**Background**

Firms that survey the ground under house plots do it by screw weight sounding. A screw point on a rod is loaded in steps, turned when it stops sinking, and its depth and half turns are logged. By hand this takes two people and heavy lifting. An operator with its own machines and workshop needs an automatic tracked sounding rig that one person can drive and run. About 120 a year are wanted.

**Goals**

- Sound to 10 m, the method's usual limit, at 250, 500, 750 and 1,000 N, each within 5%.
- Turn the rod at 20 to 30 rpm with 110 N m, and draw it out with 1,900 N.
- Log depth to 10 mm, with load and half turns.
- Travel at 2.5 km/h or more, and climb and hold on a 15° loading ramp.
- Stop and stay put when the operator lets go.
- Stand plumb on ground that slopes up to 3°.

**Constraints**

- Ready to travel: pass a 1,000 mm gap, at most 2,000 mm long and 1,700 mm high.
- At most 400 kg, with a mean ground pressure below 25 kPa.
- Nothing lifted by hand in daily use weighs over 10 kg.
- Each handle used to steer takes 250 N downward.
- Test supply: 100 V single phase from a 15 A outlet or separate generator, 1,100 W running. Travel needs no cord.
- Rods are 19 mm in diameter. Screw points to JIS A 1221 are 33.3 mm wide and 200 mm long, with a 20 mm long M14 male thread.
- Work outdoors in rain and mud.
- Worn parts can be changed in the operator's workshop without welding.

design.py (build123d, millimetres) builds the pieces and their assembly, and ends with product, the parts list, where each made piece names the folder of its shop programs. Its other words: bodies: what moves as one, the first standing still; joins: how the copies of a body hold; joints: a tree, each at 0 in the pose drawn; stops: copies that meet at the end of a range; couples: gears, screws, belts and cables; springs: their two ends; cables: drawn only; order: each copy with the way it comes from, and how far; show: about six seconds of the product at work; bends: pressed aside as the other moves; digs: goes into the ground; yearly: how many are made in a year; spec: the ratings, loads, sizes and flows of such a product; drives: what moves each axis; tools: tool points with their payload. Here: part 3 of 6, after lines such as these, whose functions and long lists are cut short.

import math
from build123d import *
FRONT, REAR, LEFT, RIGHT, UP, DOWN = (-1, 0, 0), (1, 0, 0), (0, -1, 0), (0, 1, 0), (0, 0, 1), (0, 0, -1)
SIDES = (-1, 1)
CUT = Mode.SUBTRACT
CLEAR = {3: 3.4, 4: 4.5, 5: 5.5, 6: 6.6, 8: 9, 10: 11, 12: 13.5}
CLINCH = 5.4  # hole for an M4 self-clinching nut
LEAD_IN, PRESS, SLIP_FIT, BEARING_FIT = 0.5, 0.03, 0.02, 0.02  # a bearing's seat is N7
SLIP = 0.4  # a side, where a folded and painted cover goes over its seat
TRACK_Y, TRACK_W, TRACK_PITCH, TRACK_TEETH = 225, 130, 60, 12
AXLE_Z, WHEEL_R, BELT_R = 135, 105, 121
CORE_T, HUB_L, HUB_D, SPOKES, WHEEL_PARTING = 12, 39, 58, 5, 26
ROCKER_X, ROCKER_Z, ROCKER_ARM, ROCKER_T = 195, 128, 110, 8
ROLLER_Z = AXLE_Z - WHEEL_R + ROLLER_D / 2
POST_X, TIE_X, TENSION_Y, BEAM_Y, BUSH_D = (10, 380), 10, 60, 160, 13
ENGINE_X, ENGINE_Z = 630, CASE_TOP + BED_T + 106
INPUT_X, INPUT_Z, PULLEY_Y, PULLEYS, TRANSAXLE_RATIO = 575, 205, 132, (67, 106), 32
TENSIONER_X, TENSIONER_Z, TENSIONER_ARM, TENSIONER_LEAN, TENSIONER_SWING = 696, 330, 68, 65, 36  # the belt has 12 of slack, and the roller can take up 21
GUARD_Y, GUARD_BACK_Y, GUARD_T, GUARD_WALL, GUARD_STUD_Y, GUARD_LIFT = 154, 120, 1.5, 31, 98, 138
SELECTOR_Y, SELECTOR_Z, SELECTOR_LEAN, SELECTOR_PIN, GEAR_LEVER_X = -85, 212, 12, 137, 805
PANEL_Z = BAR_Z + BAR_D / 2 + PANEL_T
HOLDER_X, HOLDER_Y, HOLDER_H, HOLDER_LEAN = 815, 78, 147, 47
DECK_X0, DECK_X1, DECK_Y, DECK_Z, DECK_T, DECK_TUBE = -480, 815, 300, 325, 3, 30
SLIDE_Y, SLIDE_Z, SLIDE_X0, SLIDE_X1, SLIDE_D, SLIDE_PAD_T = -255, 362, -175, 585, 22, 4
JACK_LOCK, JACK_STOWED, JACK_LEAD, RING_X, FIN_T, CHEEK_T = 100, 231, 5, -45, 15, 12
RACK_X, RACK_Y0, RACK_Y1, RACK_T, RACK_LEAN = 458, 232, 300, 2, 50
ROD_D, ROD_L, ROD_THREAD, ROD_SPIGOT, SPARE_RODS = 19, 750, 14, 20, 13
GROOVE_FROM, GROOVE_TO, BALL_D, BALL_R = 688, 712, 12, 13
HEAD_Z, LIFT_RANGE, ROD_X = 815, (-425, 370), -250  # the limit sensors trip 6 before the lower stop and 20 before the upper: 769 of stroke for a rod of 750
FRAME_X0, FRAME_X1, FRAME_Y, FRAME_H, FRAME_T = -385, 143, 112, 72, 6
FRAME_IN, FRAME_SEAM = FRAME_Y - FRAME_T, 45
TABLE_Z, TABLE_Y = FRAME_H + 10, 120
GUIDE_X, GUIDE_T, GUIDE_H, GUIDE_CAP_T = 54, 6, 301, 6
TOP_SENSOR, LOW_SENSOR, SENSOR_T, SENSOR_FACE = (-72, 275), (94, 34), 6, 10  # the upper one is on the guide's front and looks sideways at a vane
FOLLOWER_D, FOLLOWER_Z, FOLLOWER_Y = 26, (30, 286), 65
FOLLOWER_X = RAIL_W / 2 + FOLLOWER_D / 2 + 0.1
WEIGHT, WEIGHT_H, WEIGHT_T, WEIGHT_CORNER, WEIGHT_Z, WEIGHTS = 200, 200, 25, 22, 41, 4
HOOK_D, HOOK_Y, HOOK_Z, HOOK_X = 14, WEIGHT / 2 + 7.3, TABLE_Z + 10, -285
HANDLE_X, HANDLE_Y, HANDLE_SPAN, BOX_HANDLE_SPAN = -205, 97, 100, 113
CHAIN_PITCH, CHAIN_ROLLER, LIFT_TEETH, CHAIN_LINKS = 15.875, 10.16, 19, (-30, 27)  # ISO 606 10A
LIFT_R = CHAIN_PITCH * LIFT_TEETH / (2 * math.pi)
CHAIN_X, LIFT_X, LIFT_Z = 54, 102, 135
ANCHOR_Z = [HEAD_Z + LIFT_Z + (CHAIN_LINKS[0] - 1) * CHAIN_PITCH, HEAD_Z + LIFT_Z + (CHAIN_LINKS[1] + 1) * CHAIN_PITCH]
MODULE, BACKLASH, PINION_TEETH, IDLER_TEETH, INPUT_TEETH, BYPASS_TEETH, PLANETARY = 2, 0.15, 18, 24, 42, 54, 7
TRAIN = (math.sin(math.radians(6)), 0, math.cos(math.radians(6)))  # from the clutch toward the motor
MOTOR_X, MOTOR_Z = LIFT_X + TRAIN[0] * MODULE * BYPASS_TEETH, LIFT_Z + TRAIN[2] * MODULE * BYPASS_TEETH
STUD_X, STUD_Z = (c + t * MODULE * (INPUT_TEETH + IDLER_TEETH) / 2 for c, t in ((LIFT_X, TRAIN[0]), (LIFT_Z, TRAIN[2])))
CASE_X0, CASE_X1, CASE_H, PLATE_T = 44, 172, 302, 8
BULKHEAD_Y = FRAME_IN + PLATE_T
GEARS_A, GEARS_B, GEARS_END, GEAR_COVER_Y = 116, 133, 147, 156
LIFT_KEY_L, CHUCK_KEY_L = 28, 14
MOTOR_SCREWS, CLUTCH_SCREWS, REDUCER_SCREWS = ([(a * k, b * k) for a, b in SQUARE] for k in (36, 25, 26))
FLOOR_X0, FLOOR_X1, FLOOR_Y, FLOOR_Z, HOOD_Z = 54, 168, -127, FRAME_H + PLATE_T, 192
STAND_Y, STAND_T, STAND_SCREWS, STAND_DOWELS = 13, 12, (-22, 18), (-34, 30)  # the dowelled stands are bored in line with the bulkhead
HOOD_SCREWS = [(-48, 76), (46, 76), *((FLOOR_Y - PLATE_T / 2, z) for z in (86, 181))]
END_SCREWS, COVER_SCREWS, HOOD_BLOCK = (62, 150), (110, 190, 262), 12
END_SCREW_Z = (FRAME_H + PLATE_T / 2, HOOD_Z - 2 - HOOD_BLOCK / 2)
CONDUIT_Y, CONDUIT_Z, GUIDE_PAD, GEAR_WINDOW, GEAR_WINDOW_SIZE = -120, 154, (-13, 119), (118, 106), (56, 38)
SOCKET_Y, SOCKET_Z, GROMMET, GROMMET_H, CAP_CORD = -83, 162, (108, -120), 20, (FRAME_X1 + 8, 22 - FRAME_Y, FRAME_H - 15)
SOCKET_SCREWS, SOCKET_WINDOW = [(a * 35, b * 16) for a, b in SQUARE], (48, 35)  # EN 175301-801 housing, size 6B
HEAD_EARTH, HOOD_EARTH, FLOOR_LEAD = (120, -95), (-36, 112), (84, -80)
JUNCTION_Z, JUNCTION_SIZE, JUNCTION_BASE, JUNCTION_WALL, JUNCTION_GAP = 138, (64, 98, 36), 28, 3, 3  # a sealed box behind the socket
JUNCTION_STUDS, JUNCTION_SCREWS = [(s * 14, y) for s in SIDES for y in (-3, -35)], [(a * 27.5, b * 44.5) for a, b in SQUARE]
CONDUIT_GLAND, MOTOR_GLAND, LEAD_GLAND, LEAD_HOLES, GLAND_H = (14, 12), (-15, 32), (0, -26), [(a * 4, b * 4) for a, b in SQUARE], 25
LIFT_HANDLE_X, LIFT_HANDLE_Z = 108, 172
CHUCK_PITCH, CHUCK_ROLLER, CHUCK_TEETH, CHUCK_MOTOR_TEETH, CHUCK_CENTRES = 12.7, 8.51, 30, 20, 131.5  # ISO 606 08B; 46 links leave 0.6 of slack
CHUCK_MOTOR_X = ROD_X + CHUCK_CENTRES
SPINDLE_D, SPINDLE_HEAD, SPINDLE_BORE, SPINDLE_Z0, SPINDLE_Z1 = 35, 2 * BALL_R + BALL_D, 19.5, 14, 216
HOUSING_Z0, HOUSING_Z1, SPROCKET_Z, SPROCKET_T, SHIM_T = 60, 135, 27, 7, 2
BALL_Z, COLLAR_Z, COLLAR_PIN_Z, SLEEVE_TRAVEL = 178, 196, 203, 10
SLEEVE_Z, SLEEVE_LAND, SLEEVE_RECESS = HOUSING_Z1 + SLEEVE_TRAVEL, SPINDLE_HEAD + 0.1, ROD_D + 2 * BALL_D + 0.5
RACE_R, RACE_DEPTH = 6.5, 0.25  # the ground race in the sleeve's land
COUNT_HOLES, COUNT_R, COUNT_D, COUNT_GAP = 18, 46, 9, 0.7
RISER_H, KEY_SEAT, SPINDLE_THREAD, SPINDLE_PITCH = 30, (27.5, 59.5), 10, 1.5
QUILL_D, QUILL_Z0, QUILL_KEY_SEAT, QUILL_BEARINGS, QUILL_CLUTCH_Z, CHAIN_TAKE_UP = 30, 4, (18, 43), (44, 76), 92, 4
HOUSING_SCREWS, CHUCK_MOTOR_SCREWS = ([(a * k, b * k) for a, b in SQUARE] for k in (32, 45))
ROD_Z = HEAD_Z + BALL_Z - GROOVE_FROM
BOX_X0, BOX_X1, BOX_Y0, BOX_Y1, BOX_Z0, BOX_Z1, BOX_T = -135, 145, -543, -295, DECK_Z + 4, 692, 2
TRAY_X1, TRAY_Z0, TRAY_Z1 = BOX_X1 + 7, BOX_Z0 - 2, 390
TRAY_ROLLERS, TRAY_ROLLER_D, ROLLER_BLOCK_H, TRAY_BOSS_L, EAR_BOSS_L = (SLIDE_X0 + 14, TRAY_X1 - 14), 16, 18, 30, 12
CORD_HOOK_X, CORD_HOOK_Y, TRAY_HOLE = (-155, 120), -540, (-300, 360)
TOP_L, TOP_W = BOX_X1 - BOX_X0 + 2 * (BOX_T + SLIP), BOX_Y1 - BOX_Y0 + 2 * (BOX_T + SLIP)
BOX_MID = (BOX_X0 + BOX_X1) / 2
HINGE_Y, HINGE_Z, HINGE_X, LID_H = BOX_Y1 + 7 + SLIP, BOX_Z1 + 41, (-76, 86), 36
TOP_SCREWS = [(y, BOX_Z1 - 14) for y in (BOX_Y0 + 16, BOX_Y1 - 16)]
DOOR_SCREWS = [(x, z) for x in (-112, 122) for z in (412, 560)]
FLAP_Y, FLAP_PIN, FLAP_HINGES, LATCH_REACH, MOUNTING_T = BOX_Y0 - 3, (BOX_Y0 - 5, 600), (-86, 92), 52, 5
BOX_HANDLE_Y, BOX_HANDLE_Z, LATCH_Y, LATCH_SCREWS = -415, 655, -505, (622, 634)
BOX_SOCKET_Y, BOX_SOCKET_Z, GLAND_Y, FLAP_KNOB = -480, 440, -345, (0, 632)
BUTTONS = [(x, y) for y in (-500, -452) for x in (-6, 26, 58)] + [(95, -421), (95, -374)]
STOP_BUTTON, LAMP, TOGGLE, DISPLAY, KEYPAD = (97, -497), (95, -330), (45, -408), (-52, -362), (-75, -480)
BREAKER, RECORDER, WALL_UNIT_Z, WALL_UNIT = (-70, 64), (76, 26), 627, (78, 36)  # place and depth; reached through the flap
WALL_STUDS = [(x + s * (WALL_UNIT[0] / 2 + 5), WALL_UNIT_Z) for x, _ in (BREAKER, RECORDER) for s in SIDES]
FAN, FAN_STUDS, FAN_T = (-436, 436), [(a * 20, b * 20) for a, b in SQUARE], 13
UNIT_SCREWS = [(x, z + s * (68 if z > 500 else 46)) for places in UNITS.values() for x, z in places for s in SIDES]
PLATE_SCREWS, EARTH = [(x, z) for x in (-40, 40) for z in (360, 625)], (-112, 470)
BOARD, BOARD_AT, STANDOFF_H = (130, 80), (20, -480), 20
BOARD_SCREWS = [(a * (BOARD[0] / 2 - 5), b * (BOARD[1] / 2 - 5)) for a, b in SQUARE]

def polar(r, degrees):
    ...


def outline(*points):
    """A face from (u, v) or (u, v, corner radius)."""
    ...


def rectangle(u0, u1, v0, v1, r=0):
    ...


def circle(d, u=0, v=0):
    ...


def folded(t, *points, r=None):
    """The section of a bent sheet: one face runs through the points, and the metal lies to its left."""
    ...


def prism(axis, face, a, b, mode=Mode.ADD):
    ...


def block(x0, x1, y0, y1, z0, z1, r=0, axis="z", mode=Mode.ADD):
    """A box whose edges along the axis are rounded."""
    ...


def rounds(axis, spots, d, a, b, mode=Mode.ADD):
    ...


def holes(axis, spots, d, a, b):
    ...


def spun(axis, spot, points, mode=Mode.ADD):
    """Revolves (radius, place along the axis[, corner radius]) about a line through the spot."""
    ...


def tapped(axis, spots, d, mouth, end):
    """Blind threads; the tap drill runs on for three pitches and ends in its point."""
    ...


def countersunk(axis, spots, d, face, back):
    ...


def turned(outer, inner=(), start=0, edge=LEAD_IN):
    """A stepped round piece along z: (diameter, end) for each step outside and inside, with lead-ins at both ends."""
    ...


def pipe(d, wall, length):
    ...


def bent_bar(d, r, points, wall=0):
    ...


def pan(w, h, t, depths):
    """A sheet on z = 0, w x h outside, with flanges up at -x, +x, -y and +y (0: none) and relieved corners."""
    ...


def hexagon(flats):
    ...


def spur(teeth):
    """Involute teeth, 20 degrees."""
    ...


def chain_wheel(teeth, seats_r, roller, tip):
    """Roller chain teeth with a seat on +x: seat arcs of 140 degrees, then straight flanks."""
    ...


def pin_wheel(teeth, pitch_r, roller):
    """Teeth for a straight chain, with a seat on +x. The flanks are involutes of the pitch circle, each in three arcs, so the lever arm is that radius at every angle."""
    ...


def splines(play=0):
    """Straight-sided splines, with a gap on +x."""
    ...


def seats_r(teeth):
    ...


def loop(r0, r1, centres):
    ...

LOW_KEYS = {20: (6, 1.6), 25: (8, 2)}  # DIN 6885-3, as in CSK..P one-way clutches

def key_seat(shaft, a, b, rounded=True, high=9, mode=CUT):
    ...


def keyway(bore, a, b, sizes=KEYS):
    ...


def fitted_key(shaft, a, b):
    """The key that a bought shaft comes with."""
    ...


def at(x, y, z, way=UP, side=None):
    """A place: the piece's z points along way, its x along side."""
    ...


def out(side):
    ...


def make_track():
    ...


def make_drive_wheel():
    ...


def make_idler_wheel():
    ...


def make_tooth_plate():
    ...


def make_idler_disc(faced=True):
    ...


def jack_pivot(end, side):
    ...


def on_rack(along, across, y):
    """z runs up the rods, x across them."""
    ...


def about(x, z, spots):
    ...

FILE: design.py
def make_bulkhead():
    with BuildPart() as p:
        block(CASE_X0, CASE_X1, FRAME_IN, BULKHEAD_Y, FRAME_H, CASE_H, 2, "y")
        holes("y", [(LIFT_X, LIFT_Z), (MOTOR_X, MOTOR_Z)], 50, FRAME_IN, BULKHEAD_Y)
        holes("y", [(STUD_X, STUD_Z)], 6, FRAME_IN, BULKHEAD_Y)
        countersunk("y", about(MOTOR_X, MOTOR_Z, MOTOR_SCREWS) + about(LIFT_X, LIFT_Z, CLUTCH_SCREWS), 6, BULKHEAD_Y, FRAME_IN)
        for x, way in ((CASE_X0, 1), (CASE_X1, -1)):
            tapped("x", [(FRAME_IN + PLATE_T / 2, z) for z in COVER_SCREWS], 4, x, x + way * 8)
    return p.part


def make_lift_floor():
    with BuildPart() as p:
        block(FLOOR_X0, FLOOR_X1, FLOOR_Y, FRAME_IN, FRAME_H, FLOOR_Z)
        block(FLOOR_X0 - 9, 66, -12, 12, FRAME_H, FLOOR_Z, 3, mode=CUT)
        holes("z", [(LIFT_X + x, s * (STAND_Y + STAND_T / 2)) for x in STAND_SCREWS for s in SIDES], CLEAR[6], FRAME_H, FLOOR_Z)
        holes("z", [(LIFT_X + x, s * (STAND_Y + STAND_T / 2)) for x in STAND_DOWELS for s in SIDES], 5, FRAME_H, FLOOR_Z)
        holes("z", [LOW_SENSOR, HEAD_EARTH], 4, FRAME_H, FLOOR_Z)
        holes("z", [FLOOR_LEAD], 12, FRAME_H, FLOOR_Z)  # way for the limit sensor's lead
        tapped("x", HOOD_SCREWS[:2], 4, FLOOR_X1, FLOOR_X1 - 8)
        tapped("y", [(x, END_SCREW_Z[0]) for x in END_SCREWS], 4, FLOOR_Y, FLOOR_Y + 10)
    return p.part


def stand():
    """A bearing stand, measured from the sprocket's axis."""
    foot = FLOOR_Z - LIFT_Z
    prism("y", outline((-42, foot), (42, foot), (42, 42, 20), (-42, 42, 20)), 0, STAND_T)
    tapped("z", [(x, STAND_T / 2) for x in STAND_SCREWS], 6, foot, foot + 14)
    holes("z", [(x, STAND_T / 2) for x in STAND_DOWELS], 5, foot, foot + 11)


def make_reducer_stand():
    with BuildPart() as p:
        stand()
        holes("y", [(0, 0)], 47 - BEARING_FIT, 0, STAND_T)  # seat for a 6906, and for the reducer's spigot
        countersunk("y", REDUCER_SCREWS, 6, 0, STAND_T)
    return p.part


def make_bearing_stand():
    with BuildPart() as p:
        stand()
        holes("y", [(0, 0)], 42 - BEARING_FIT, 0, STAND_T)  # seat for a 6004
        holes("y", [(s * 32, 0) for s in SIDES], 4, 0, STAND_T)
    return p.part


def make_lift_end():
    y0 = FLOOR_Y - PLATE_T
    with BuildPart() as p:
        block(FLOOR_X0 - 12, FLOOR_X1, y0, FLOOR_Y, FRAME_H, HOOD_Z - 2, 3, "y")
        holes("y", [(x, z) for z in END_SCREW_Z for x in END_SCREWS], CLEAR[4], y0, FLOOR_Y)
        holes("y", [(LIFT_HANDLE_X + s * HANDLE_SPAN / 2, LIFT_HANDLE_Z) for s in SIDES], CLEAR[6], y0, FLOOR_Y)
        tapped("x", HOOD_SCREWS[2:], 4, FLOOR_X1, FLOOR_X1 - 8)
    return p.part


def socket_window(axis, spot, a, b):
    prism(axis, Pos(*spot) * rectangle(*(s * size / 2 for size in SOCKET_WINDOW for s in SIDES), 3), a, b, CUT)


def make_lift_hood():
    with BuildPart() as p:
        prism("y", folded(2, (FLOOR_X1 + 2, FRAME_H), (FLOOR_X1 + 2, HOOD_Z), (FLOOR_X0, HOOD_Z)), FLOOR_Y - PLATE_T, FRAME_IN - 0.5)
        block(FLOOR_X0 - 9, 66, -14, 14, HOOD_Z - 2, HOOD_Z, 3, mode=CUT)
        holes("z", [GROMMET], 12, HOOD_Z - 2, HOOD_Z)
        holes("x", [HOOD_EARTH], 4, FLOOR_X1, FLOOR_X1 + 2)
        holes("x", HOOD_SCREWS, CLEAR[4], FLOOR_X1, FLOOR_X1 + 2)
        holes("x", about(SOCKET_Y, SOCKET_Z, SOCKET_SCREWS), CLINCH, FLOOR_X1, FLOOR_X1 + 2)
        holes("x", about(SOCKET_Y, JUNCTION_Z, JUNCTION_STUDS), 4, FLOOR_X1, FLOOR_X1 + 2)
        socket_window("x", (SOCKET_Y, SOCKET_Z), FLOOR_X1, FLOOR_X1 + 2)
    return p.part


def junction_shell(a, b, hollow):
    """Walls from a to b, with a screw's boss in each corner; y points up."""
    (w, h, _), wall = JUNCTION_SIZE, JUNCTION_WALL
    block(-w / 2, w / 2, -h / 2, h / 2, a, b, 4)
    prism("z", rectangle(wall - w / 2, w / 2 - wall, wall - h / 2, h / 2 - wall) - [circle(9, *spot) for spot in JUNCTION_SCREWS], *hollow, CUT)


def make_junction_box():
    """Its floor is sealed to the hood round the socket's back."""
    with BuildPart() as p:
        junction_shell(0, JUNCTION_BASE, (JUNCTION_WALL, JUNCTION_BASE))
        socket_window("z", (0, SOCKET_Z - JUNCTION_Z), 0, JUNCTION_WALL)
        holes("z", JUNCTION_STUDS, CLEAR[4], 0, JUNCTION_WALL)
        holes("z", JUNCTION_SCREWS, 4, JUNCTION_BASE - 12, JUNCTION_BASE)
    return p.part


def make_junction_lid():
    top = JUNCTION_SIZE[2]
    with BuildPart() as p:
        junction_shell(JUNCTION_BASE, top, (JUNCTION_BASE, top - JUNCTION_WALL))
        holes("z", JUNCTION_SCREWS, CLEAR[4], JUNCTION_BASE, top)
        holes("z", [CONDUIT_GLAND, LEAD_GLAND], 20.2, JUNCTION_BASE, top)
        holes("z", [MOTOR_GLAND], 16.2, JUNCTION_BASE, top)
    return p.part


def large_gland():
    prism("z", hexagon(24), 0, 4)
    turned([(20, 0), (20.5, 6), (26, 20), (22, GLAND_H)], start=-8)


def make_conduit_gland():
    with BuildPart() as p:
        large_gland()
        holes("z", [(0, 0)], 15, -8, 6)
        holes("z", [(0, 0)], 18, 6, GLAND_H)
    return p.part


def make_lead_gland():
    with BuildPart() as p:
        large_gland()
        holes("z", LEAD_HOLES, 5, -8, GLAND_H)
    return p.part


def make_hood_block():
    with BuildPart() as p:  # takes an upper screw of the end plate
        block(-HOOD_BLOCK / 2, HOOD_BLOCK / 2, -HOOD_BLOCK / 2, HOOD_BLOCK / 2, 0, 10)
        holes("z", [(0, 0)], 4, 0, 10)
    return p.part


def make_conduit_clamp():
    """On its weld plate, along x."""
    with BuildPart() as p:
        spun("x", (0, 0), [(9, -42), (11, -42), (12.5, -34), (12.5, -30), (13.5, -30), (13.5, -4), (12, -4), (12, 4), (9, 4)])
        block(-28, -6, 10, -FRAME_IN - CONDUIT_Y, -9, 9)
    return p.part


def make_guide_pad():
    with BuildPart() as p:
        turned([(34, 3)])
    return p.part


def make_window_plug():
    """Is pulled out to grease the gears."""
    half_w, half_h = (size / 2 for size in GEAR_WINDOW_SIZE)
    with BuildPart() as p:
        for rim, a, b in ((4, -3, 0), (0, 0, 1.5), (1, 1.5, 2.5)):
            block(-half_w - rim, half_w + rim, -half_h - rim, half_h + rim, a, b, 4 + rim)
        block(4 - half_w, half_w - 4, 4 - half_h, half_h - 4, -3, -1, 3, mode=CUT)
    return p.part


def make_gear_cover():
    """Its outside is on z = 0; y points up."""
    deep, mid = GEAR_COVER_Y - FRAME_IN, (CASE_H + FRAME_H) / 2
    with BuildPart() as p:
        pan(CASE_X1 - CASE_X0 + 3 + 2 * SLIP, CASE_H - FRAME_H + 3 + 2 * SLIP, 1.5, (deep - 0.5, deep - 0.5, deep - PLATE_T, deep - 0.5))
        holes("x", [(z - mid, deep - PLATE_T / 2) for z in COVER_SCREWS], CLEAR[4], -CASE_X1, CASE_X1)
        holes("z", [(s * HANDLE_SPAN / 2, LIFT_HANDLE_Z + 16 - mid) for s in SIDES], CLEAR[6], 0, 2)
        prism("z", Pos(GEAR_WINDOW[0] - (CASE_X0 + CASE_X1) / 2, GEAR_WINDOW[1] - mid) * rectangle(*(s * size / 2 for size in GEAR_WINDOW_SIZE for s in SIDES), 4), 0, 2, CUT)
    return p.part


def fan_grille(axis, face, way):
    for d in (22, 38, 54, 70):
        spun(axis, (0, 0), [(d / 2, face), (d / 2 + 4.5, face), (d / 2 + 4.5, face + way * 3), (d / 2, face + way * 3)], CUT)
    for k in range(4):
        prism(axis, Rot(0, 0, 45 * k) * rectangle(-41, 41, -1.5, 1.5), face, face + way * 3)

def make_lift_motor():
    """Measured from its axis, with y as on the head."""
    with BuildPart() as p:
        block(-48, 48, -112, -20, -48, 48, 26, "y")
        fillet(p.faces().sort_by(Axis.Y)[0].edges(), 6)
        fan_grille("y", -112, 1)
        rounds("y", [(0, 0)], 84, -20, 60)
        for k in range(12):
            prism("y", Rot(0, 0, 15 * k) * rectangle(-47, 47, -1.3, 1.3), -20, 50)
        rounds("y", [(0, 0)], 95, 50, 94)
        block(-46, 46, 94, FRAME_IN, -46, 46, 8, "y")
        rounds("y", [(0, 0)], 49.96, FRAME_IN, FRAME_IN + 4)
        block(38, 84, -48, 16, -36, 42, 10, "x")  # terminal box
        block(84, 88, -53, 21, -41, 47, 8, "x")
        block(88, 100, -46, 14, -34, 40, 8, "x")
        rounds("x", [(y, 3) for y in (-49.5, 17.5)], 5.5, 88, 90)  # its lid's screws
        rounds("y", [(66, 2)], 19, -72, -48)  # gland
        for a, b in ((-59, -54), (-70, -61)):
            prism("y", Pos(66, 2) * hexagon(22), a, b)
        add([Rot(0, 45 + 90 * k, 0) * Solid.make_cylinder(3, 3, Plane((0, -27, 56))) for k in range(4)])  # the fan cover's screws
        holes("y", [(0, 0)], 25.1, 80, FRAME_IN + 4)
        holes("y", [(0, 0)], 32.1, 69.9, 80.1)
        holes("y", MOTOR_SCREWS, 6, 94, FRAME_IN)
    return p.part


def make_lift_motor_shaft():
    with BuildPart() as p:
        turned([(32, 80), (25, GEARS_A), (20, GEARS_END - 0.5)], start=70)
        key_seat(20, GEARS_A + 1, GEARS_A + 1 + LIFT_KEY_L, False)
        holes("z", [(0, 0)], 5, GEARS_END - 14, GEARS_END)
    return p.part


def make_powder_clutch():
    with BuildPart() as p:
        turned([(88, FRAME_IN), (49.96, FRAME_IN + 4)], [(24.1, 69.9), (50.2, 100.1), (36.1, FRAME_IN + 4)], start=58)
        holes("z", CLUTCH_SCREWS, 6, 94, FRAME_IN)
    return p.part


def make_clutch_input():
    with BuildPart() as p:
        turned([(50, 100), (36, GEARS_A), (29.96, GEARS_B - 1)], [(23.1, GEARS_B - 1)], start=86)
        fitted_key(30, GEARS_A + 1, GEARS_B - 2)
    return p.part


def make_clutch_output():
    with BuildPart() as p:
        turned([(13.97, 59), (24, 70), (50, 85.9), (23, GEARS_B), (20, GEARS_END - 0.5)], start=44)
        block(5.5, 8, -7, 7, 44, 58, mode=CUT)
        fitted_key(20, GEARS_B + 0.5, GEARS_END - 1)
        holes("z", [(0, 0)], 5, GEARS_END - 14, GEARS_END)
    return p.part


def make_reducer():
    """A flat gear set: its sun rides on the clutch's shaft, and its carrier's shaft runs in the bearings of the two stands."""
    face = STAND_Y + STAND_T
    with BuildPart() as p:
        turned([(46.94, face), (90, 58)], [(30.2, 29.9), (56.2, 41), (26.1, 55.1), (20.1, 58)], start=face - 2.5)
        holes("z", REDUCER_SCREWS, 6, face, face + 15)
    return p.part


def make_reducer_sun():
    with BuildPart() as p:
        turned([(26, 55), (20, 57.5)], [(14, 57.5)], start=41.1)
        block(5.52, 8, -5, 5, 41.1, 57.5)
    return p.part


def make_reducer_shaft():
    with BuildPart() as p:
        turned([(19.98, -STAND_Y - STAND_T), (20.01, 12), (30.01, 30), (56, 40.9)], start=-50)
        prism("z", splines(0.03), 0.5 - STAND_Y, 12)
    return p.part


def make_lift_sprocket():
    with BuildPart() as p:
        prism("z", pin_wheel(LIFT_TEETH, LIFT_R, CHAIN_ROLLER), -4.3, 4.3)
        turned([(27, -12), (40, 12)], edge=0, start=-STAND_Y)  # its nose bears on the inner ring
        prism("z", splines(), -STAND_Y, 12, CUT)
    return p.part


def make_encoder():
    with BuildPart() as p:
        turned([(52, 26)], [(26.1, 6), (30.1, 20), (26.1, 26)])
        block(-37, 37, -7, 7, 0, 3, 5)
        holes("z", [(0, 0)], 37, 0, 3)
        holes("z", [(s * 32, 0) for s in SIDES], CLEAR[4], 0, 3)
    return p.part


def make_encoder_hub():
    with BuildPart() as p:
        turned([(26, 6.1), (30, 19.9), (26, 25)], [(20, 25)], start=1)
    return p.part


def make_pinion():
    with BuildPart() as p:
        prism("z", spur(PINION_TEETH), 0, 10)
        rounds("z", [(0, 0)], 28, 10, GEARS_B - GEARS_A)
        holes("z", [(0, 0)], 20, 0, GEARS_B - GEARS_A)
        keyway(20, 0, GEARS_B - GEARS_A, LOW_KEYS)
    return p.part


def make_idler_gear():
    with BuildPart() as p:
        prism("z", spur(IDLER_TEETH), 0, 10)
        holes("z", [(0, 0)], 32 - BEARING_FIT, 0, 10)  # seat for a 6201
    return p.part


def make_idler_bush():
    with BuildPart() as p:
        turned([(18, 0), (12, 9.8)], [(CLEAR[6], 9.8)], start=BULKHEAD_Y - GEARS_A, edge=0.3)
    return p.part


def make_input_gear():
    with BuildPart() as p:
        prism("z", spur(INPUT_TEETH), 0, 10)
        rounds("z", [(0, 0)], 46, 10, GEARS_B - GEARS_A - 0.5)
        holes("z", [(0, 0)], 30, 0, GEARS_B - GEARS_A)
        keyway(30, 0, GEARS_B - GEARS_A)
    return p.part


def make_stopper_gear():
    with BuildPart() as p:
        prism("z", spur(BYPASS_TEETH), 0, GEARS_END - GEARS_B)
        holes("z", [(0, 0)], 47 - PRESS, 0, GEARS_END - GEARS_B)  # seat for a CSK20P
    return p.part


def make_transfer_gear():
    with BuildPart() as p:
        prism("z", spur(BYPASS_TEETH), 0, GEARS_END - GEARS_B)
        holes("z", [(0, 0)], 20, 0, GEARS_END - GEARS_B)
        keyway(20, 0, GEARS_END - GEARS_B)
    return p.part


def make_one_way_clutch(bore, outside, width):
    with BuildPart() as p:
        turned([(outside, width)], [(bore, width)])
        keyway(bore, 0, width, LOW_KEYS)
    return p.part


def make_gear_washer():
    with BuildPart() as p:
        rounds("z", [(0, 0)], 28, 0, 3)
        holes("z", [(0, 0)], CLEAR[5], 0, 3)
    return p.part


def make_shaft_washer():
    with BuildPart() as p:
        rounds("z", [(0, 0)], 33, 0, 3)
        holes("z", [(0, 0)], CLEAR[8], 0, 3)
    return p.part


def make_limit_sensor():
    """It senses through its flat face, beside the screw."""
    with BuildPart() as p:
        block(-7, SENSOR_FACE + 8, -9, 9, 0, SENSOR_T, 2)
        holes("z", [(0, 0)], CLEAR[4], 0, SENSOR_T)
    return p.part


def make_socket():
    with BuildPart() as p:
        block(-40, 40, -21.5, 21.5, 0, 4, 4)
        block(-30, 30, -20.5, 20.5, 4, 29, 4)
        block(-27, 27, 20, 34, 14, 22)
        block(-31, 31, 26, 39, 20, 66, 5, "y")
        block(-22, 22, -17, 17, -8, 0, 2)
        block(-25, 25, -17, 17, 14, 29, 2, mode=CUT)
        holes("z", SOCKET_SCREWS, CLEAR[4], 0, 4)
    return p.part


def make_socket_cap():
    """Hangs by its eye."""
    with BuildPart() as p:
        block(-5, 5, -20, 20, -56, -6, 8, "x")
        block(-1.5, 1.5, -6, 6, -8, 5, 4, "x")
        holes("x", [(0, 0)], 3, -2, 2)
    return p.part


def make_grommet():
    with BuildPart() as p:
        turned([(13.5, -2), (12, 0), (15.5, 2), (14, GROMMET_H)], [(8, GROMMET_H)], start=-4)
    return p.part


def make_plug():
    with BuildPart() as p:
        block(-24.9, 24.9, -16.9, 16.9, 15, 29, 2)
        block(-30, 30, -21.5, 21.5, 29, 82, 6)
        prism("z", hexagon(36), 82, 104)
        spun("z", (0, 0), [(0, 104), (16, 104), (15, 120), (12, 122), (11, 146), (0, 146)])
    return p.part


# Chuck, built on the rod's axis at the head's heights

def make_chuck_housing():
    z0, z1, deep = HOUSING_Z0, HOUSING_Z1, 10 + SHIM_T + 12
    with BuildPart() as p:
        turned([(66, TABLE_Z), (104, TABLE_Z + 8), (76, z1)], [(55 - BEARING_FIT, z0 + 10), (52.4, z0 + deep), (40, z1 - deep), (52.4, z1 - 10), (55 - BEARING_FIT, z1)], start=z0)  # seats for 6907 and 51107
        holes("z", HOUSING_SCREWS, CLEAR[6], TABLE_Z, TABLE_Z + 8)
    return p.part


def make_spindle(stock=0):
    with BuildPart() as p:
        turned([(SPINDLE_D, SPINDLE_Z0 + SPINDLE_THREAD), (32.6, SPROCKET_Z), (SPINDLE_D + (stock or -SLIP_FIT), HOUSING_Z0), (SPINDLE_D + stock, HOUSING_Z1), (41, HOUSING_Z1 + 2), (47, HOUSING_Z1 + 5), (SPINDLE_HEAD - 0.06, COLLAR_Z - 1),
                (SPINDLE_D - 0.06, COLLAR_PIN_Z - 2.075), (SPINDLE_D - 4, COLLAR_PIN_Z + 2.075), (SPINDLE_D - 0.06, SPINDLE_Z1)], [(SPINDLE_BORE, SPINDLE_Z1)], start=SPINDLE_Z0, edge=1)  # M35 x 1.5 at the foot
        r, point = BALL_D / 2 + 0.1, BALL_R - 6.9  # the drill stops short, and its point leaves lips that keep the ball out of the bore
        pocket = Solid.revolve(outline((point, 0), (point + 0.6 * r, r), (22, r), (22, 0)), 360, Axis.X)
        add([Pos(0, 0, BALL_Z) * Rot(0, 0, 120 * k) * pocket for k in range(3)], mode=CUT)
        key_seat(SPINDLE_D, *KEY_SEAT)
    return p.part


def make_bearing_shim():
    """Carries the thrust bearing's shaft washer on the radial bearing's inner ring, clear of its seal and outer ring."""
    with BuildPart() as p:
        pipe(41, 2.85, SHIM_T)
    return p.part


def make_lock_nut(d, outside):
    with BuildPart() as p:
        turned([(outside, 9)], [(d, 9)], edge=0.8)
        for k in range(4):
            prism("z", Rot(0, 0, 90 * k) * rectangle(outside / 2 - 2, outside, -2.5, 2.5), 0, 9, CUT)
    return p.part


def make_ball():
    with BuildPart() as p:
        Sphere(BALL_D / 2)
    return p.part


def make_sleeve(race=True):
    """Its land holds the balls in, and under torque they bed in its race, at 2.6 GPa; pressed down, its recess frees them."""
    land, recess, ramp = SLEEVE_LAND / 2, SLEEVE_RECESS / 2, BALL_Z + 3
    with BuildPart() as p:
        turned([(62, 166), (100, 171), (54, COLLAR_Z)], [(48, 170), (SLEEVE_LAND, ramp), (SLEEVE_RECESS, COLLAR_Z)], start=SLEEVE_Z)
        spun("z", (0, 0), [(0, ramp - 0.5), (land, ramp - 0.5), (recess, ramp - 0.5 + recess - land), (0, ramp - 0.5 + recess - land)], CUT)
        if race:
            with Locations((0, 0, BALL_Z)):
                Torus(land + RACE_DEPTH - RACE_R, RACE_R, mode=CUT)
    return p.part


SPRING = dict(wire=2.5, outer=45, active_coils=3, free_length=48, fitted_length=30)


def make_sleeve_spring():
    with BuildPart() as p:
        pipe(SPRING["outer"], SPRING["wire"], SPRING["fitted_length"])
    return p.part


def make_collar():
    with BuildPart() as p:
        turned([(50, COLLAR_PIN_Z - 2), (46, COLLAR_PIN_Z + 2.15), (50, COLLAR_Z + 14)], [(SPINDLE_D, COLLAR_Z + 14)], start=COLLAR_Z)
        holes("x", [(s * SPINDLE_D / 2, COLLAR_PIN_Z) for s in SIDES], 4.1, -26, 26)
    return p.part


def make_collar_ring():
    with BuildPart() as p:
        Torus(24.75, 1.75)
    return p.part


def make_chuck_sprocket():
    r = seats_r(CHUCK_TEETH)
    with BuildPart() as p:
        prism("z", chain_wheel(CHUCK_TEETH, r, CHUCK_ROLLER, r + 3.5), SPROCKET_Z, SPROCKET_Z + SPROCKET_T)
        turned([(52, HOUSING_Z0 - 2), (41, HOUSING_Z0)], start=SPROCKET_Z - 3, edge=0)
        holes("z", [(0, 0)], SPINDLE_D, 0, HOUSING_Z0)
        keyway(SPINDLE_D, 0, HOUSING_Z0)
        holes("z", [polar(COUNT_R, k * 360 / COUNT_HOLES) for k in range(COUNT_HOLES)], COUNT_D, 0, HOUSING_Z0)
    return p.part


def make_motor_sprocket():
    r, top = seats_r(CHUCK_MOTOR_TEETH), QUILL_BEARINGS[0]
    with BuildPart() as p:
        prism("z", chain_wheel(CHUCK_MOTOR_TEETH, r, CHUCK_ROLLER, r + 3.5), SPROCKET_Z, SPROCKET_Z + SPROCKET_T)
        turned([(48, top - 1), (41, top)], start=QUILL_Z0 + SPINDLE_THREAD, edge=0)
        holes("z", [(0, 0)], QUILL_D, 0, top)
        keyway(QUILL_D, 0, top)
    return p.part


def make_quill():
    """Takes the chain's pull into two bearings of its own; the gear motor gives it torque only, through the one-way clutch in its cup."""
    low, high, cup = QUILL_BEARINGS[0], QUILL_BEARINGS[1] + 10, QUILL_CLUTCH_Z
    with BuildPart() as p:
        turned([(QUILL_D, QUILL_Z0 + SPINDLE_THREAD), (27.6, QUILL_Z0 + SPINDLE_THREAD + 3), (QUILL_D - SLIP_FIT, low), (SPINDLE_D, high), (41, high + 1.5), (64, cup + 15)],
               [(16, cup - 22), (27, cup - 1), (42, cup), (52 - PRESS, cup + 15)], start=QUILL_Z0)  # M30 x 1.5 at the foot; seat for a CSK25P
        key_seat(QUILL_D, *QUILL_KEY_SEAT)
    return p.part


def make_chuck_chain():
    big, small = seats_r(CHUCK_TEETH), seats_r(CHUCK_MOTOR_TEETH)
    wraps = [polar(big, k * 360 / CHUCK_TEETH) for k in range(7, 24)], [(CHUCK_CENTRES + x, y) for x, y in (polar(small, k * 360 / CHUCK_MOTOR_TEETH) for k in range(-4, 5))]
    (x0, y0), (x1, y1) = wraps[0][0], wraps[1][-1]
    runs = [(x0 + (x1 - x0) * k / 11, s * (y0 + (y1 - y0) * k / 11)) for k in range(1, 11) for s in SIDES]
    with BuildPart() as p:
        for s in SIDES:
            prism("z", loop(big + 5.5, small + 5.5, CHUCK_CENTRES), s * 3.9, s * 7)
        prism("z", loop(big - 5.5, small - 5.5, CHUCK_CENTRES), -7, 7, CUT)
        rounds("z", [*wraps[0], *wraps[1], *runs], CHUCK_ROLLER, -4, 4)
    return p.part


def make_riser():
    low, high = QUILL_BEARINGS
    with BuildPart() as p:  # seats for two 6907, and for the motor's spigot
        turned([(66, TABLE_Z), (100, TABLE_Z + RISER_H)], [(55 - BEARING_FIT, low + 10), (50, high), (55 - BEARING_FIT, high + 10), (70, TABLE_Z + RISER_H)], start=low)
    return p.part


def make_motor_spacer():
    with BuildPart() as p:
        pipe(BUSH_D, 2, RISER_H)
    return p.part


def make_chuck_motor():
    """Stands on its flange."""
    with BuildPart() as p:
        block(-55, 55, -55, 55, 0, 12, 12)
        turned([(69.96, 0), (100, 46), (84, 124), (100, 170)], start=-4)
        spun("z", (0, 0), [(0, 168), (50, 168), (50, 178, 8), (42, 188, 6), (0, 188)])
        fan_grille("z", 188, -1)
        for k in range(16):
            prism("z", Rot(0, 0, k * 180 / 16) * rectangle(-48, 48, -1.2, 1.2), 46, 124)
        block(-32, 36, -100, -40, 72, 146, 12, "y")  # terminal box
        block(-36, 40, -78, -74, 68, 150, 10, "y")
        holes("z", [(0, 0)], 30.1, -4, 20)
        holes("z", [(0, 0)], 40.1, 19.9, 30.1)
        holes("z", CHUCK_MOTOR_SCREWS, CLEAR[8], 0, 12)
    return p.part


def make_chuck_motor_shaft():
    top, shoulder = TABLE_Z + RISER_H, QUILL_CLUTCH_Z + 15
    with BuildPart() as p:
        turned([(25, shoulder), (30, top + 20), (40, top + 30)], start=top - 40)
        key_seat(25, QUILL_CLUTCH_Z + 0.5, QUILL_CLUTCH_Z + 0.5 + CHUCK_KEY_L, False)
    return p.part


def make_turn_sensor():
    """Hangs from its screw. Its threaded barrel, with a face of 4, is set over the sprocket's holes by two nuts."""
    spot, face = (0, 76 - COUNT_R), SPROCKET_Z + SPROCKET_T + COUNT_GAP - FRAME_H
    with BuildPart() as p:
        block(-9, 9, -7, 18, -5, 0, 2)
        prism("x", folded(2, (18, -5), (18, face + 13), (36, face + 13)), -7, 7)
        block(-7, 7, 17, 20, -7, 0)
        rounds("z", [spot], 5, face, face + 30)
        prism("z", Pos(*spot) * hexagon(8), face + 10.5, face + 17.5)
        holes("z", [(0, 0)], CLEAR[5], -5, 0)
    return p.part


# Control box

def make_tray():
    y0, y1, ear, t = BOX_Y0 - 7, -275, SLIDE_Y + 27, 2
    with BuildPart() as p:
        prism("y", folded(t, (SLIDE_X0, TRAY_Z1), (SLIDE_X0, TRAY_Z0), (TRAY_X1, TRAY_Z0), (TRAY_X1, TRAY_Z1)), y0 + 2.5 * t, y1)
        prism("x", folded(t, (y0, TRAY_Z1), (y0, TRAY_Z0), (y1, TRAY_Z0)), SLIDE_X0 + 2.5 * t, TRAY_X1 - 2.5 * t)
        for x in (SLIDE_X0, TRAY_X1 - t):
            prism("x", outline((y1, TRAY_Z0 + 8), (ear, TRAY_Z0 + 8, 8), (ear, TRAY_Z1, 8), (y1, TRAY_Z1)), x, x + t)
        holes("x", [(SLIDE_Y, SLIDE_Z)], SLIDE_D + 1, SLIDE_X0, TRAY_X1)
        holes("x", [TRAY_HOLE], 8, TRAY_X1 - t, TRAY_X1)
    return p.part


CORD_HOOK = [(0, 0, 0), (0, 0, -34), (0, 32, -34), (0, 32, -14)]


def make_cord_hook():
    with BuildPart() as p:
        bent_bar(6, 9, CORD_HOOK)
    return p.part


def slide_boss(length):
    turned([(38, length)], [(SLIDE_D + 1, length - 10), (25, length)])  # seat for a lined bush


def make_tray_boss():
    with BuildPart() as p:
        slide_boss(TRAY_BOSS_L)
        holes("x", [(0, 14)], 8, 0, 20)
    return p.part


def make_ear_boss():
    with BuildPart() as p:
        slide_boss(EAR_BOSS_L)
    return p.part


def make_roller_block():
    """Along z from the deck's edge outward; its x points down."""
    with BuildPart() as p:
        block(0, ROLLER_BLOCK_H, -7, 7, 1, 56)
        holes("x", [(0, TRAY_ROLLER_D / 2)], 6, 0, ROLLER_BLOCK_H)
    return p.part


def make_tray_roller_stud():
    with BuildPart() as p:
        turned([(12, -11), (8, -1), (12, 0), (5.99, 8), (6, 16)], start=-12, edge=0.3)
        prism("z", hexagon(3), -12, -9, CUT)
    return p.part


def make_tray_roller():
    """Runs along the deck's side, and takes the overhung box's moment."""
    with BuildPart() as p:
        turned([(TRAY_ROLLER_D, -1.1)], [(8.05, -1.1)], start=-10.9, edge=0.3)
    return p.part


def box_wall_holes(a, b):
    holes("x", TOP_SCREWS + [(LATCH_Y, z) for z in LATCH_SCREWS], CLINCH, a, b)
    holes("x", [(BOX_HANDLE_Y + s * BOX_HANDLE_SPAN / 2, BOX_HANDLE_Z) for s in SIDES], CLEAR[6], a, b)


def make_box_shell():
    rear = BOX_X1 - BOX_T, BOX_X1
    with BuildPart() as p:
        prism("z", folded(BOX_T, (BOX_X0, BOX_Y0), (BOX_X1, BOX_Y0), (BOX_X1, BOX_Y1)), BOX_Z0, BOX_Z1 - 2 * BOX_T)
        block(-98, 108, BOX_Y0, BOX_Y0 + BOX_T, 422, 572, 6, "y", CUT)
        for x, _ in (BREAKER, RECORDER):
            block(x - 30, x + 30, BOX_Y0, BOX_Y0 + BOX_T, WALL_UNIT_Z - 13, WALL_UNIT_Z + 13, 3, "y", CUT)
        holes("y", WALL_STUDS, 4, BOX_Y0, BOX_Y0 + BOX_T)
        block(FLAP_KNOB[0] - 10, FLAP_KNOB[0] + 22, BOX_Y0, BOX_Y0 + BOX_T, 612, FLAP_KNOB[1] + 10, 3, "y", CUT)  # way for the flap's cam
        holes("y", DOOR_SCREWS, CLINCH, BOX_Y0, BOX_Y0 + BOX_T)
        box_wall_holes(*rear)
        holes("x", [FAN], 46, *rear)  # air inlet
        holes("x", about(*FAN, FAN_STUDS), 4, *rear)
    return p.part


def make_box_side():
    front = BOX_X0, BOX_X0 + BOX_T  # welded in, as the brake has no room for three walls
    with BuildPart() as p:
        block(*front, BOX_Y0 + BOX_T, BOX_Y1, BOX_Z0, BOX_Z1 - 2 * BOX_T)
        box_wall_holes(*front)
        holes("x", about(BOX_SOCKET_Y, BOX_SOCKET_Z, SOCKET_SCREWS), CLINCH, *front)
        socket_window("x", (BOX_SOCKET_Y, BOX_SOCKET_Z), *front)
        holes("x", [(GLAND_Y, BOX_SOCKET_Z)], 16.2, *front)
    return p.part


def make_box_back():
    with BuildPart() as p:
        prism("x", folded(BOX_T, (BOX_Y0 + 2 * BOX_T, BOX_Z0), (BOX_Y1, BOX_Z0), (BOX_Y1, BOX_Z1 - 2 * BOX_T)), BOX_X0 + BOX_T, BOX_X1 - BOX_T)
        holes("y", PLATE_SCREWS, CLEAR[5], BOX_Y1 - BOX_T, BOX_Y1)
        holes("y", [(-100 + 14 * k, 650) for k in range(16)], 8, BOX_Y1 - BOX_T, BOX_Y1)  # air outlet
        holes("z", about(*BOARD_AT, BOARD_SCREWS), 4.2, BOX_Z0, BOX_Z0 + BOX_T)
    return p.part


def make_box_top():
    """Built upside down, about its middle."""
    mid = (BOX_Y0 + BOX_Y1) / 2
    flip = lambda spots: [(x - BOX_MID, mid - y) for x, y in spots]
    (dx, dy), (kx, ky) = flip([DISPLAY, KEYPAD])
    with BuildPart() as p:
        pan(TOP_L, TOP_W, BOX_T, (22,) * 4)
        holes("z", flip([*BUTTONS, STOP_BUTTON, LAMP]), 22.5, 0, BOX_T)
        holes("z", flip([TOGGLE]), 12.3, 0, BOX_T)
        block(dx - 50, dx + 50, dy - 42, dy + 42, 0, BOX_T, 2, mode=CUT)
        block(kx - 14, kx + 14, ky - 4, ky + 4, 0, BOX_T, 2, mode=CUT)
        holes("x", [(mid - y, BOX_Z1 - z) for y, z in TOP_SCREWS], CLEAR[4], -BOX_X1 - 9, BOX_X1 + 9)
    return p.part


DOOR_Z, DOOR_DEEP = 491, 10


def make_box_door():
    with BuildPart() as p:
        pan(BOX_X1 - BOX_X0 - 8, 196, 1.5, (DOOR_DEEP,) * 4)
        holes("z", [(x - BOX_MID, DOOR_Z - z) for x, z in DOOR_SCREWS], CLEAR[4], 0, 2)
    return p.part


def make_box_flap():
    with BuildPart() as p:
        block(-121, 127, FLAP_Y, FLAP_Y + 1.5, 602.5, 652, 2, "y")
        holes("y", [FLAP_KNOB], 8.2, FLAP_Y, BOX_Y0)
    return p.part


def make_gasket(length, width, strip, thick):
    """Foam strip stuck round a frame, as thick as it is when free."""
    with BuildPart() as p:
        block(-length / 2, length / 2, -width / 2, width / 2, 0, thick)
        block(strip - length / 2, length / 2 - strip, strip - width / 2, width / 2 - strip, 0, thick, mode=CUT)
    return p.part


def make_flap_hinge():
    """Measured from the pin."""
    with BuildPart() as p:
        block(-14, 14, 3, 5, -9, -1.5)
        for s in SIDES:
            block(s * 7.2, s * 14, 0, 4, -2.4, -1)
            rounds("x", [(0, 0)], 5, s * 7.2, s * 14)
        rounds("x", [(0, 0)], 2.5, -8, 8)
    return p.part


def make_flap_leaf():
    with BuildPart() as p:
        block(-14, 14, 0.5, 2, 3, 13)
        block(-7, 7, 0.5, 2, 0, 3)
        rounds("x", [(0, 0)], 5, -7, 7)
        holes("x", [(0, 0)], 2.6, -8, 8)
    return p.part


def make_flap_knob():
    with BuildPart() as p:
        turned([(5, -1.7), (8, 0), (13, 11)], start=-8.5)
    return p.part


def make_flap_cam():
    """Catches behind the box's wall; y points up."""
    with BuildPart() as p:
        rounds("z", [(0, 0)], 12, -5, -1.7)
        block(-6, 6, -6, 17, -8, -5, 5)
        for s in SIDES:  # ramps that draw the flap onto its gasket
            prism("y", outline((s * 2, -5), (s * 6, -5), (s * 6, -6.5)), 6.5, 17, CUT)
        holes("z", [(0, 0)], 5, -8, -1.7)
    return p.part


def make_vent_hood():
    with BuildPart() as p:
        pan(64, 60, 1.5, (20, 20, 0, 20))
    return p.part


def make_outlet_hood():
    with BuildPart() as p:  # keeps rain off the air outlet, and is open below
        pan(240, 32, 1.5, (10, 10, 10, 0))
    return p.part


def make_box_fan():
    """With its filter, on the wall at z = 0."""
    with BuildPart() as p:
        block(-25, 25, -25, 25, 0, FAN_T, 4)
        holes("z", [(0, 0)], 46, 0, FAN_T)
        rounds("z", [(0, 0)], 24, 3, FAN_T)
        for k in range(4):
            prism("z", Rot(0, 0, 45 * k) * rectangle(-24, 24, -1, 1), FAN_T - 2, FAN_T)
        holes("z", FAN_STUDS, 4.3, 0, FAN_T)
    return p.part


def make_box_lid():
    with BuildPart() as p:
        pan(TOP_L, TOP_W, 1.5, (LID_H,) * 4)
    return p.part


def make_hinge_strap():
    """Measured from the pin, which is open to the rear, so that the lid lifts off."""
    with BuildPart() as p:
        block(-17, 17, -5, -3, -60, -6)
        block(-17, -0.2, -5, -3, -6, 0)
        rounds("x", [(0, 0)], 9, -17, -0.2)
        spun("x", (0, 0), [(0, -1), (2, -1), (2, 14), (1.2, 16), (0, 16)])
    return p.part


def make_hinge_leaf():
    with BuildPart() as p:
        block(-17, 17, 3, 5, -42, -7)
        block(0, 17, 3, 5, -7, 0)
        rounds("x", [(0, 0)], 9, 0, 17)
        holes("x", [(0, 0)], 4.1, 0, 17)
    return p.part


def make_latch():
    """Measured from its lower screw; y points up."""
    with BuildPart() as p:
        block(-9, 9, -6, 44, 0, 2, 2)
        block(-8, 8, 20, 44, 2, 11, 2)
        bent_bar(3, 4, [(-7, 28, 7), (-12, 28, 7), (-12, 28 - LATCH_REACH, 7), (12, 28 - LATCH_REACH, 7), (12, 28, 7), (7, 28, 7)])
        holes("z", [(0, z - LATCH_SCREWS[0]) for z in LATCH_SCREWS], CLEAR[4], 0, 2)
    return p.part


def make_keeper():
    """Measured from where the latch's bail lies; y points up."""
    with BuildPart() as p:
        prism("x", outline((12, 0), (-6, 0), (-6, 9, 3), (2, 9), (2, 6.8), (-1.5, 6.8), (-1.5, 2), (12, 2)), -8, 8)
    return p.part


def make_button(high=17):
    with BuildPart() as p:
        turned([(22, 0), (29, high - 5), (24, high)], start=-40, edge=1)
    return p.part


def make_stop_button():
    with BuildPart() as p:
        spun("z", (0, 0), [(0, -40), (11, -40), (11, 0), (15, 0), (14, 14), (9, 16), (9, 21), (19, 22), (19, 30, 4), (0, 32)])
    return p.part


def make_toggle():
    """Measured from the underside of the panel."""
    with BuildPart() as p:
        block(-14, 14, -8, 8, -24, 0, 1)
        rounds("z", [(0, 0)], 12, 0, 9)
    return p.part


def make_toggle_boot():
    with BuildPart() as p:
        prism("z", hexagon(15), 0, 5)
        spun("z", (0, 0), [(0, 5), (7.2, 5), (7.2, 9), (4, 13), (3.5, 24, 3), (0, 24)])
        holes("z", [(0, 0)], 12, 0, 8)
    return p.part


def make_display():
    with BuildPart() as p:
        block(-58, 58, -50, 50, 0, 4, 3)
        block(-49.5, 49.5, -41.5, 41.5, -28, 0, 2)
        block(-46, 46, -38, 38, 2.5, 4, 2, mode=CUT)
    return p.part


def make_keypad():
    with BuildPart() as p:
        block(-49, 49, -50, 50, 0, 2, 3)
        with Locations((0, 0, 2.5)), GridLocations(21, 18, 4, 5):
            Box(17, 14, 1)
    return p.part


def make_gland():
    with BuildPart() as p:
        prism("z", hexagon(19), 0, 3.5)
        turned([(16, 0), (15.2, 5.5), (21.2, 20), (16, 25)], [(10, 25)], start=-8)
        holes("z", [(0, 0)], 10, -8, 25)
    return p.part


def make_mains_plug():
    with BuildPart() as p:
        spun("z", (0, 0), [(0, 0), (8, 0), (10, 14), (17, 22), (17, 50), (0, 50)])
        block(-19, 19, -15, 15, 50, 112, 5)
        for s in SIDES:  # the extension's spare outlet
            block(-20, -12, s * 6.35 - 1, s * 6.35 + 1, 76, 85, mode=CUT)
    return p.part


def make_mounting_plate():
    with BuildPart() as p:
        block(-122, 130, BOX_Y1 - BOX_T - MOUNTING_T, BOX_Y1 - BOX_T, 345, 638, 5, "y")
        holes("y", [*UNIT_SCREWS, EARTH], 4, BOX_Y1 - 9, BOX_Y1)
        holes("y", PLATE_SCREWS, 5, BOX_Y1 - 9, BOX_Y1)
    return p.part


def make_unit(wide, high, deep, fins=0):
    """A panel unit on its foot; y points up, and its terminals are at the front, below."""
    with BuildPart() as p:
        block(-wide / 2, wide / 2, -high / 2 - 12, high / 2 + 12, 0, 3.5, 3)
        block(-wide / 2, wide / 2, -high / 2, high / 2, 3.5, deep, 3)
        block(-wide / 2 + 4, wide / 2 - 4, -high / 2, 14 - high / 2, deep - 12, deep, mode=CUT)
        for k in range(fins):
            block(8 * (k - fins / 2) + 1.5, 8 * (k - fins / 2) + 6.5, -high / 2, high / 2, 6, 30, mode=CUT)
        holes("z", [(0, s * (high / 2 + 6)) for s in SIDES], CLEAR[4], 0, 3.5)
    return p.part


def make_wall_unit(deep, recess):
    """Stands behind its window, with its face on z = 0."""
    wide, high = WALL_UNIT
    with BuildPart() as p:
        block(-wide / 2 - 10, wide / 2 + 10, -high / 2, high / 2, 0, 3, 3)
        block(-wide / 2, wide / 2, -high / 2, high / 2, 3, deep, 3)
        block(-recess[0] / 2, recess[0] / 2, -recess[1] / 2, recess[1] / 2, 0, 12, 1, mode=CUT)
        if recess[1] > 10:  # the breaker's handle; the recorder has a card slot
            block(2, 10, -8, 8, -1, 12, 2)
        holes("z", [(s * (wide / 2 + 5), 0) for s in SIDES], CLEAR[4], 0, 3)
    return p.part


def make_board():
    with BuildPart() as p:
        block(-BOARD[0] / 2, BOARD[0] / 2, -BOARD[1] / 2, BOARD[1] / 2, 0, 1.6)
        holes("z", BOARD_SCREWS, 3.2, 0, 1.6)
    return p.part


# Places that several pieces share

HEAD = Pos(0, 0, HEAD_Z)
CHUCK = HEAD * Pos(ROD_X, 0, 0)
QUILL = HEAD * Pos(CHUCK_MOTOR_X, 0, 0)
ENGINE = Pos(ENGINE_X, 0, ENGINE_Z)
BELT_WAY = Vector(INPUT_X - ENGINE_X, 0, INPUT_Z - ENGINE_Z).normalized()
GEAR_LEVER_AT = Pos(GEAR_LEVER_X, SELECTOR_Y, SELECTOR_Z) * Rot(-SELECTOR_LEAN, 0, 0)
TENSIONER = Pos(TENSIONER_X, 115.5, TENSIONER_Z) * Rot(0, -TENSIONER_LEAN, 0) * at(0, 0, 0, LEFT)
RETURN_SPRING = TENSIONER * Pos(0, 0, 5.4)
GUARD = at(INPUT_X, GUARD_Y, INPUT_Z, LEFT, -BELT_WAY)
HOLDER = Pos(HOLDER_X, 0, PANEL_Z)
HOLDER_BAR = HOLDER * Pos(-HOLDER_LEAN, 0, HOLDER_H + 4)
SLIDE_ENDS = [Pos(SLIDE_X0, SLIDE_Y, DECK_Z) * Rot(0, 0, 180), Pos(SLIDE_X1, SLIDE_Y, DECK_Z)]
HALVES = [(s, k) for s in SIDES for k in (-s, s)]  # each side's inner and outer one

ROLLERS = [at(ROCKER_X + a * ROCKER_ARM, s * TRACK_Y, ROLLER_Z, RIGHT) for s in SIDES for a in SIDES]
END_LINKS = [Pos(CHAIN_X, 0, z - s * CHAIN_PITCH / 2) for z, s in zip(ANCHOR_Z, SIDES)]
LIMIT_SENSORS = [HEAD * at(*LOW_SENSOR, FRAME_H, DOWN, FRONT), HEAD * at(-GUIDE_X, *TOP_SENSOR, FRONT, UP)]
WEIGHT_X = [FRAME_X0 - (k + 0.5) * WEIGHT_T for k in range(WEIGHTS)]
FOLLOWERS = [(a * FOLLOWER_X, s, z) for s in SIDES for z in FOLLOWER_Z for a in SIDES]
BLOCKS = [(HOOK_X, s * HOOK_Y, TABLE_Z) for s in SIDES] + [(12, s * (FRAME_IN + 10), FRAME_H) for s in SIDES]
TRAY_ROLLER_AT = [Pos(x, -DECK_Y - TRAY_ROLLER_D / 2, TRAY_Z0 - ROLLER_BLOCK_H) for x in TRAY_ROLLERS]
PLATE_Y = BOX_Y1 - BOX_T - MOUNTING_T
LID_OPEN = Pos(0, HINGE_Y, HINGE_Z) * Rot(90, 0, 0) * Pos(0, -HINGE_Y, -HINGE_Z)
FLAP_LOCK = at(FLAP_KNOB[0], FLAP_Y, FLAP_KNOB[1], LEFT)
WALL_SCREWS = TOP_SCREWS + [(LATCH_Y, z) for z in LATCH_SCREWS]
HEAD_SOCKET = HEAD * at(FLOOR_X1 + 2, SOCKET_Y, SOCKET_Z, REAR)
JUNCTION = HEAD * at(FLOOR_X1 - JUNCTION_GAP, SOCKET_Y, JUNCTION_Z, FRONT, LEFT)
JUNCTION_LID = JUNCTION * Pos(0, 0, JUNCTION_SIZE[2])
EARTHS = [at(EARTH[0], PLATE_Y, EARTH[1], LEFT), HEAD * Pos(*HEAD_EARTH, FLOOR_Z)]
EARTH_STUD = HEAD * at(FLOOR_X1, *HOOD_EARTH, FRONT)
SOCKET_CAP = HEAD * Pos(*CAP_CORD[:2], -7)
BOX_FAN = at(BOX_X1 - BOX_T, *FAN, FRONT)
BOX_SOCKET = at(BOX_X0, BOX_SOCKET_Y, BOX_SOCKET_Z, FRONT, LEFT)
PIN_WIRE = {1: (DECK_X1 - 112, -DECK_Y - 1, DECK_Z - 14), -1: (DECK_X0 + 112, -DECK_Y - 1, DECK_Z - 14)}
MAINS_PLUG = at(456, -266, 428, Vector(0.85, 0.3, 0.18).normalized(), (-0.3, 0.85, 0))


def on_axle(x, s, y, way=None):
    return at(x, s * y, AXLE_Z, out(way or s), UP)


def wheel_half(x, s, k, core=CORE_T):
    return at(x, s * TRACK_Y + k * core / 2, AXLE_Z, out(k), UP)


def on_train(x, z, y, turn=0):
    return HEAD * at(x, y, z, RIGHT, TRAIN) * Rot(0, 0, turn)


def on_sprocket(y=0, way=RIGHT):
    return HEAD * at(LIFT_X, y, LIFT_Z, way, FRONT)


def lock_pin_place(end, side, is_folded):
    x, y, z = PIN_WIRE[end]
    return at(x - end * 30, y - 12, z - 62) if is_folded else jack_pivot(end, side) * at(0, end * side * (FIN_T / 2 + 0.5 + CHEEK_T), -JACK_LOCK, out(end * side))


def spare_rod_place(k):
    layer, file = divmod(k, 3)
    return on_rack(RACK_T, (layer + 0.5) * ROD_D + 1, (RACK_Y0 + RACK_Y1) / 2 + (file - 1) * (ROD_D + 0.2)) * Rot(0, 0, 60)


RODS = [Pos(ROD_X, 0, ROD_Z)] + [spare_rod_place(k) for k in range(SPARE_RODS)]

if __name__ == "__main__":
    track, drive_wheel, idler_wheel, tooth_plate, idler_disc = make_track(), make_drive_wheel(), make_idler_wheel(), make_tooth_plate(), make_idler_disc()
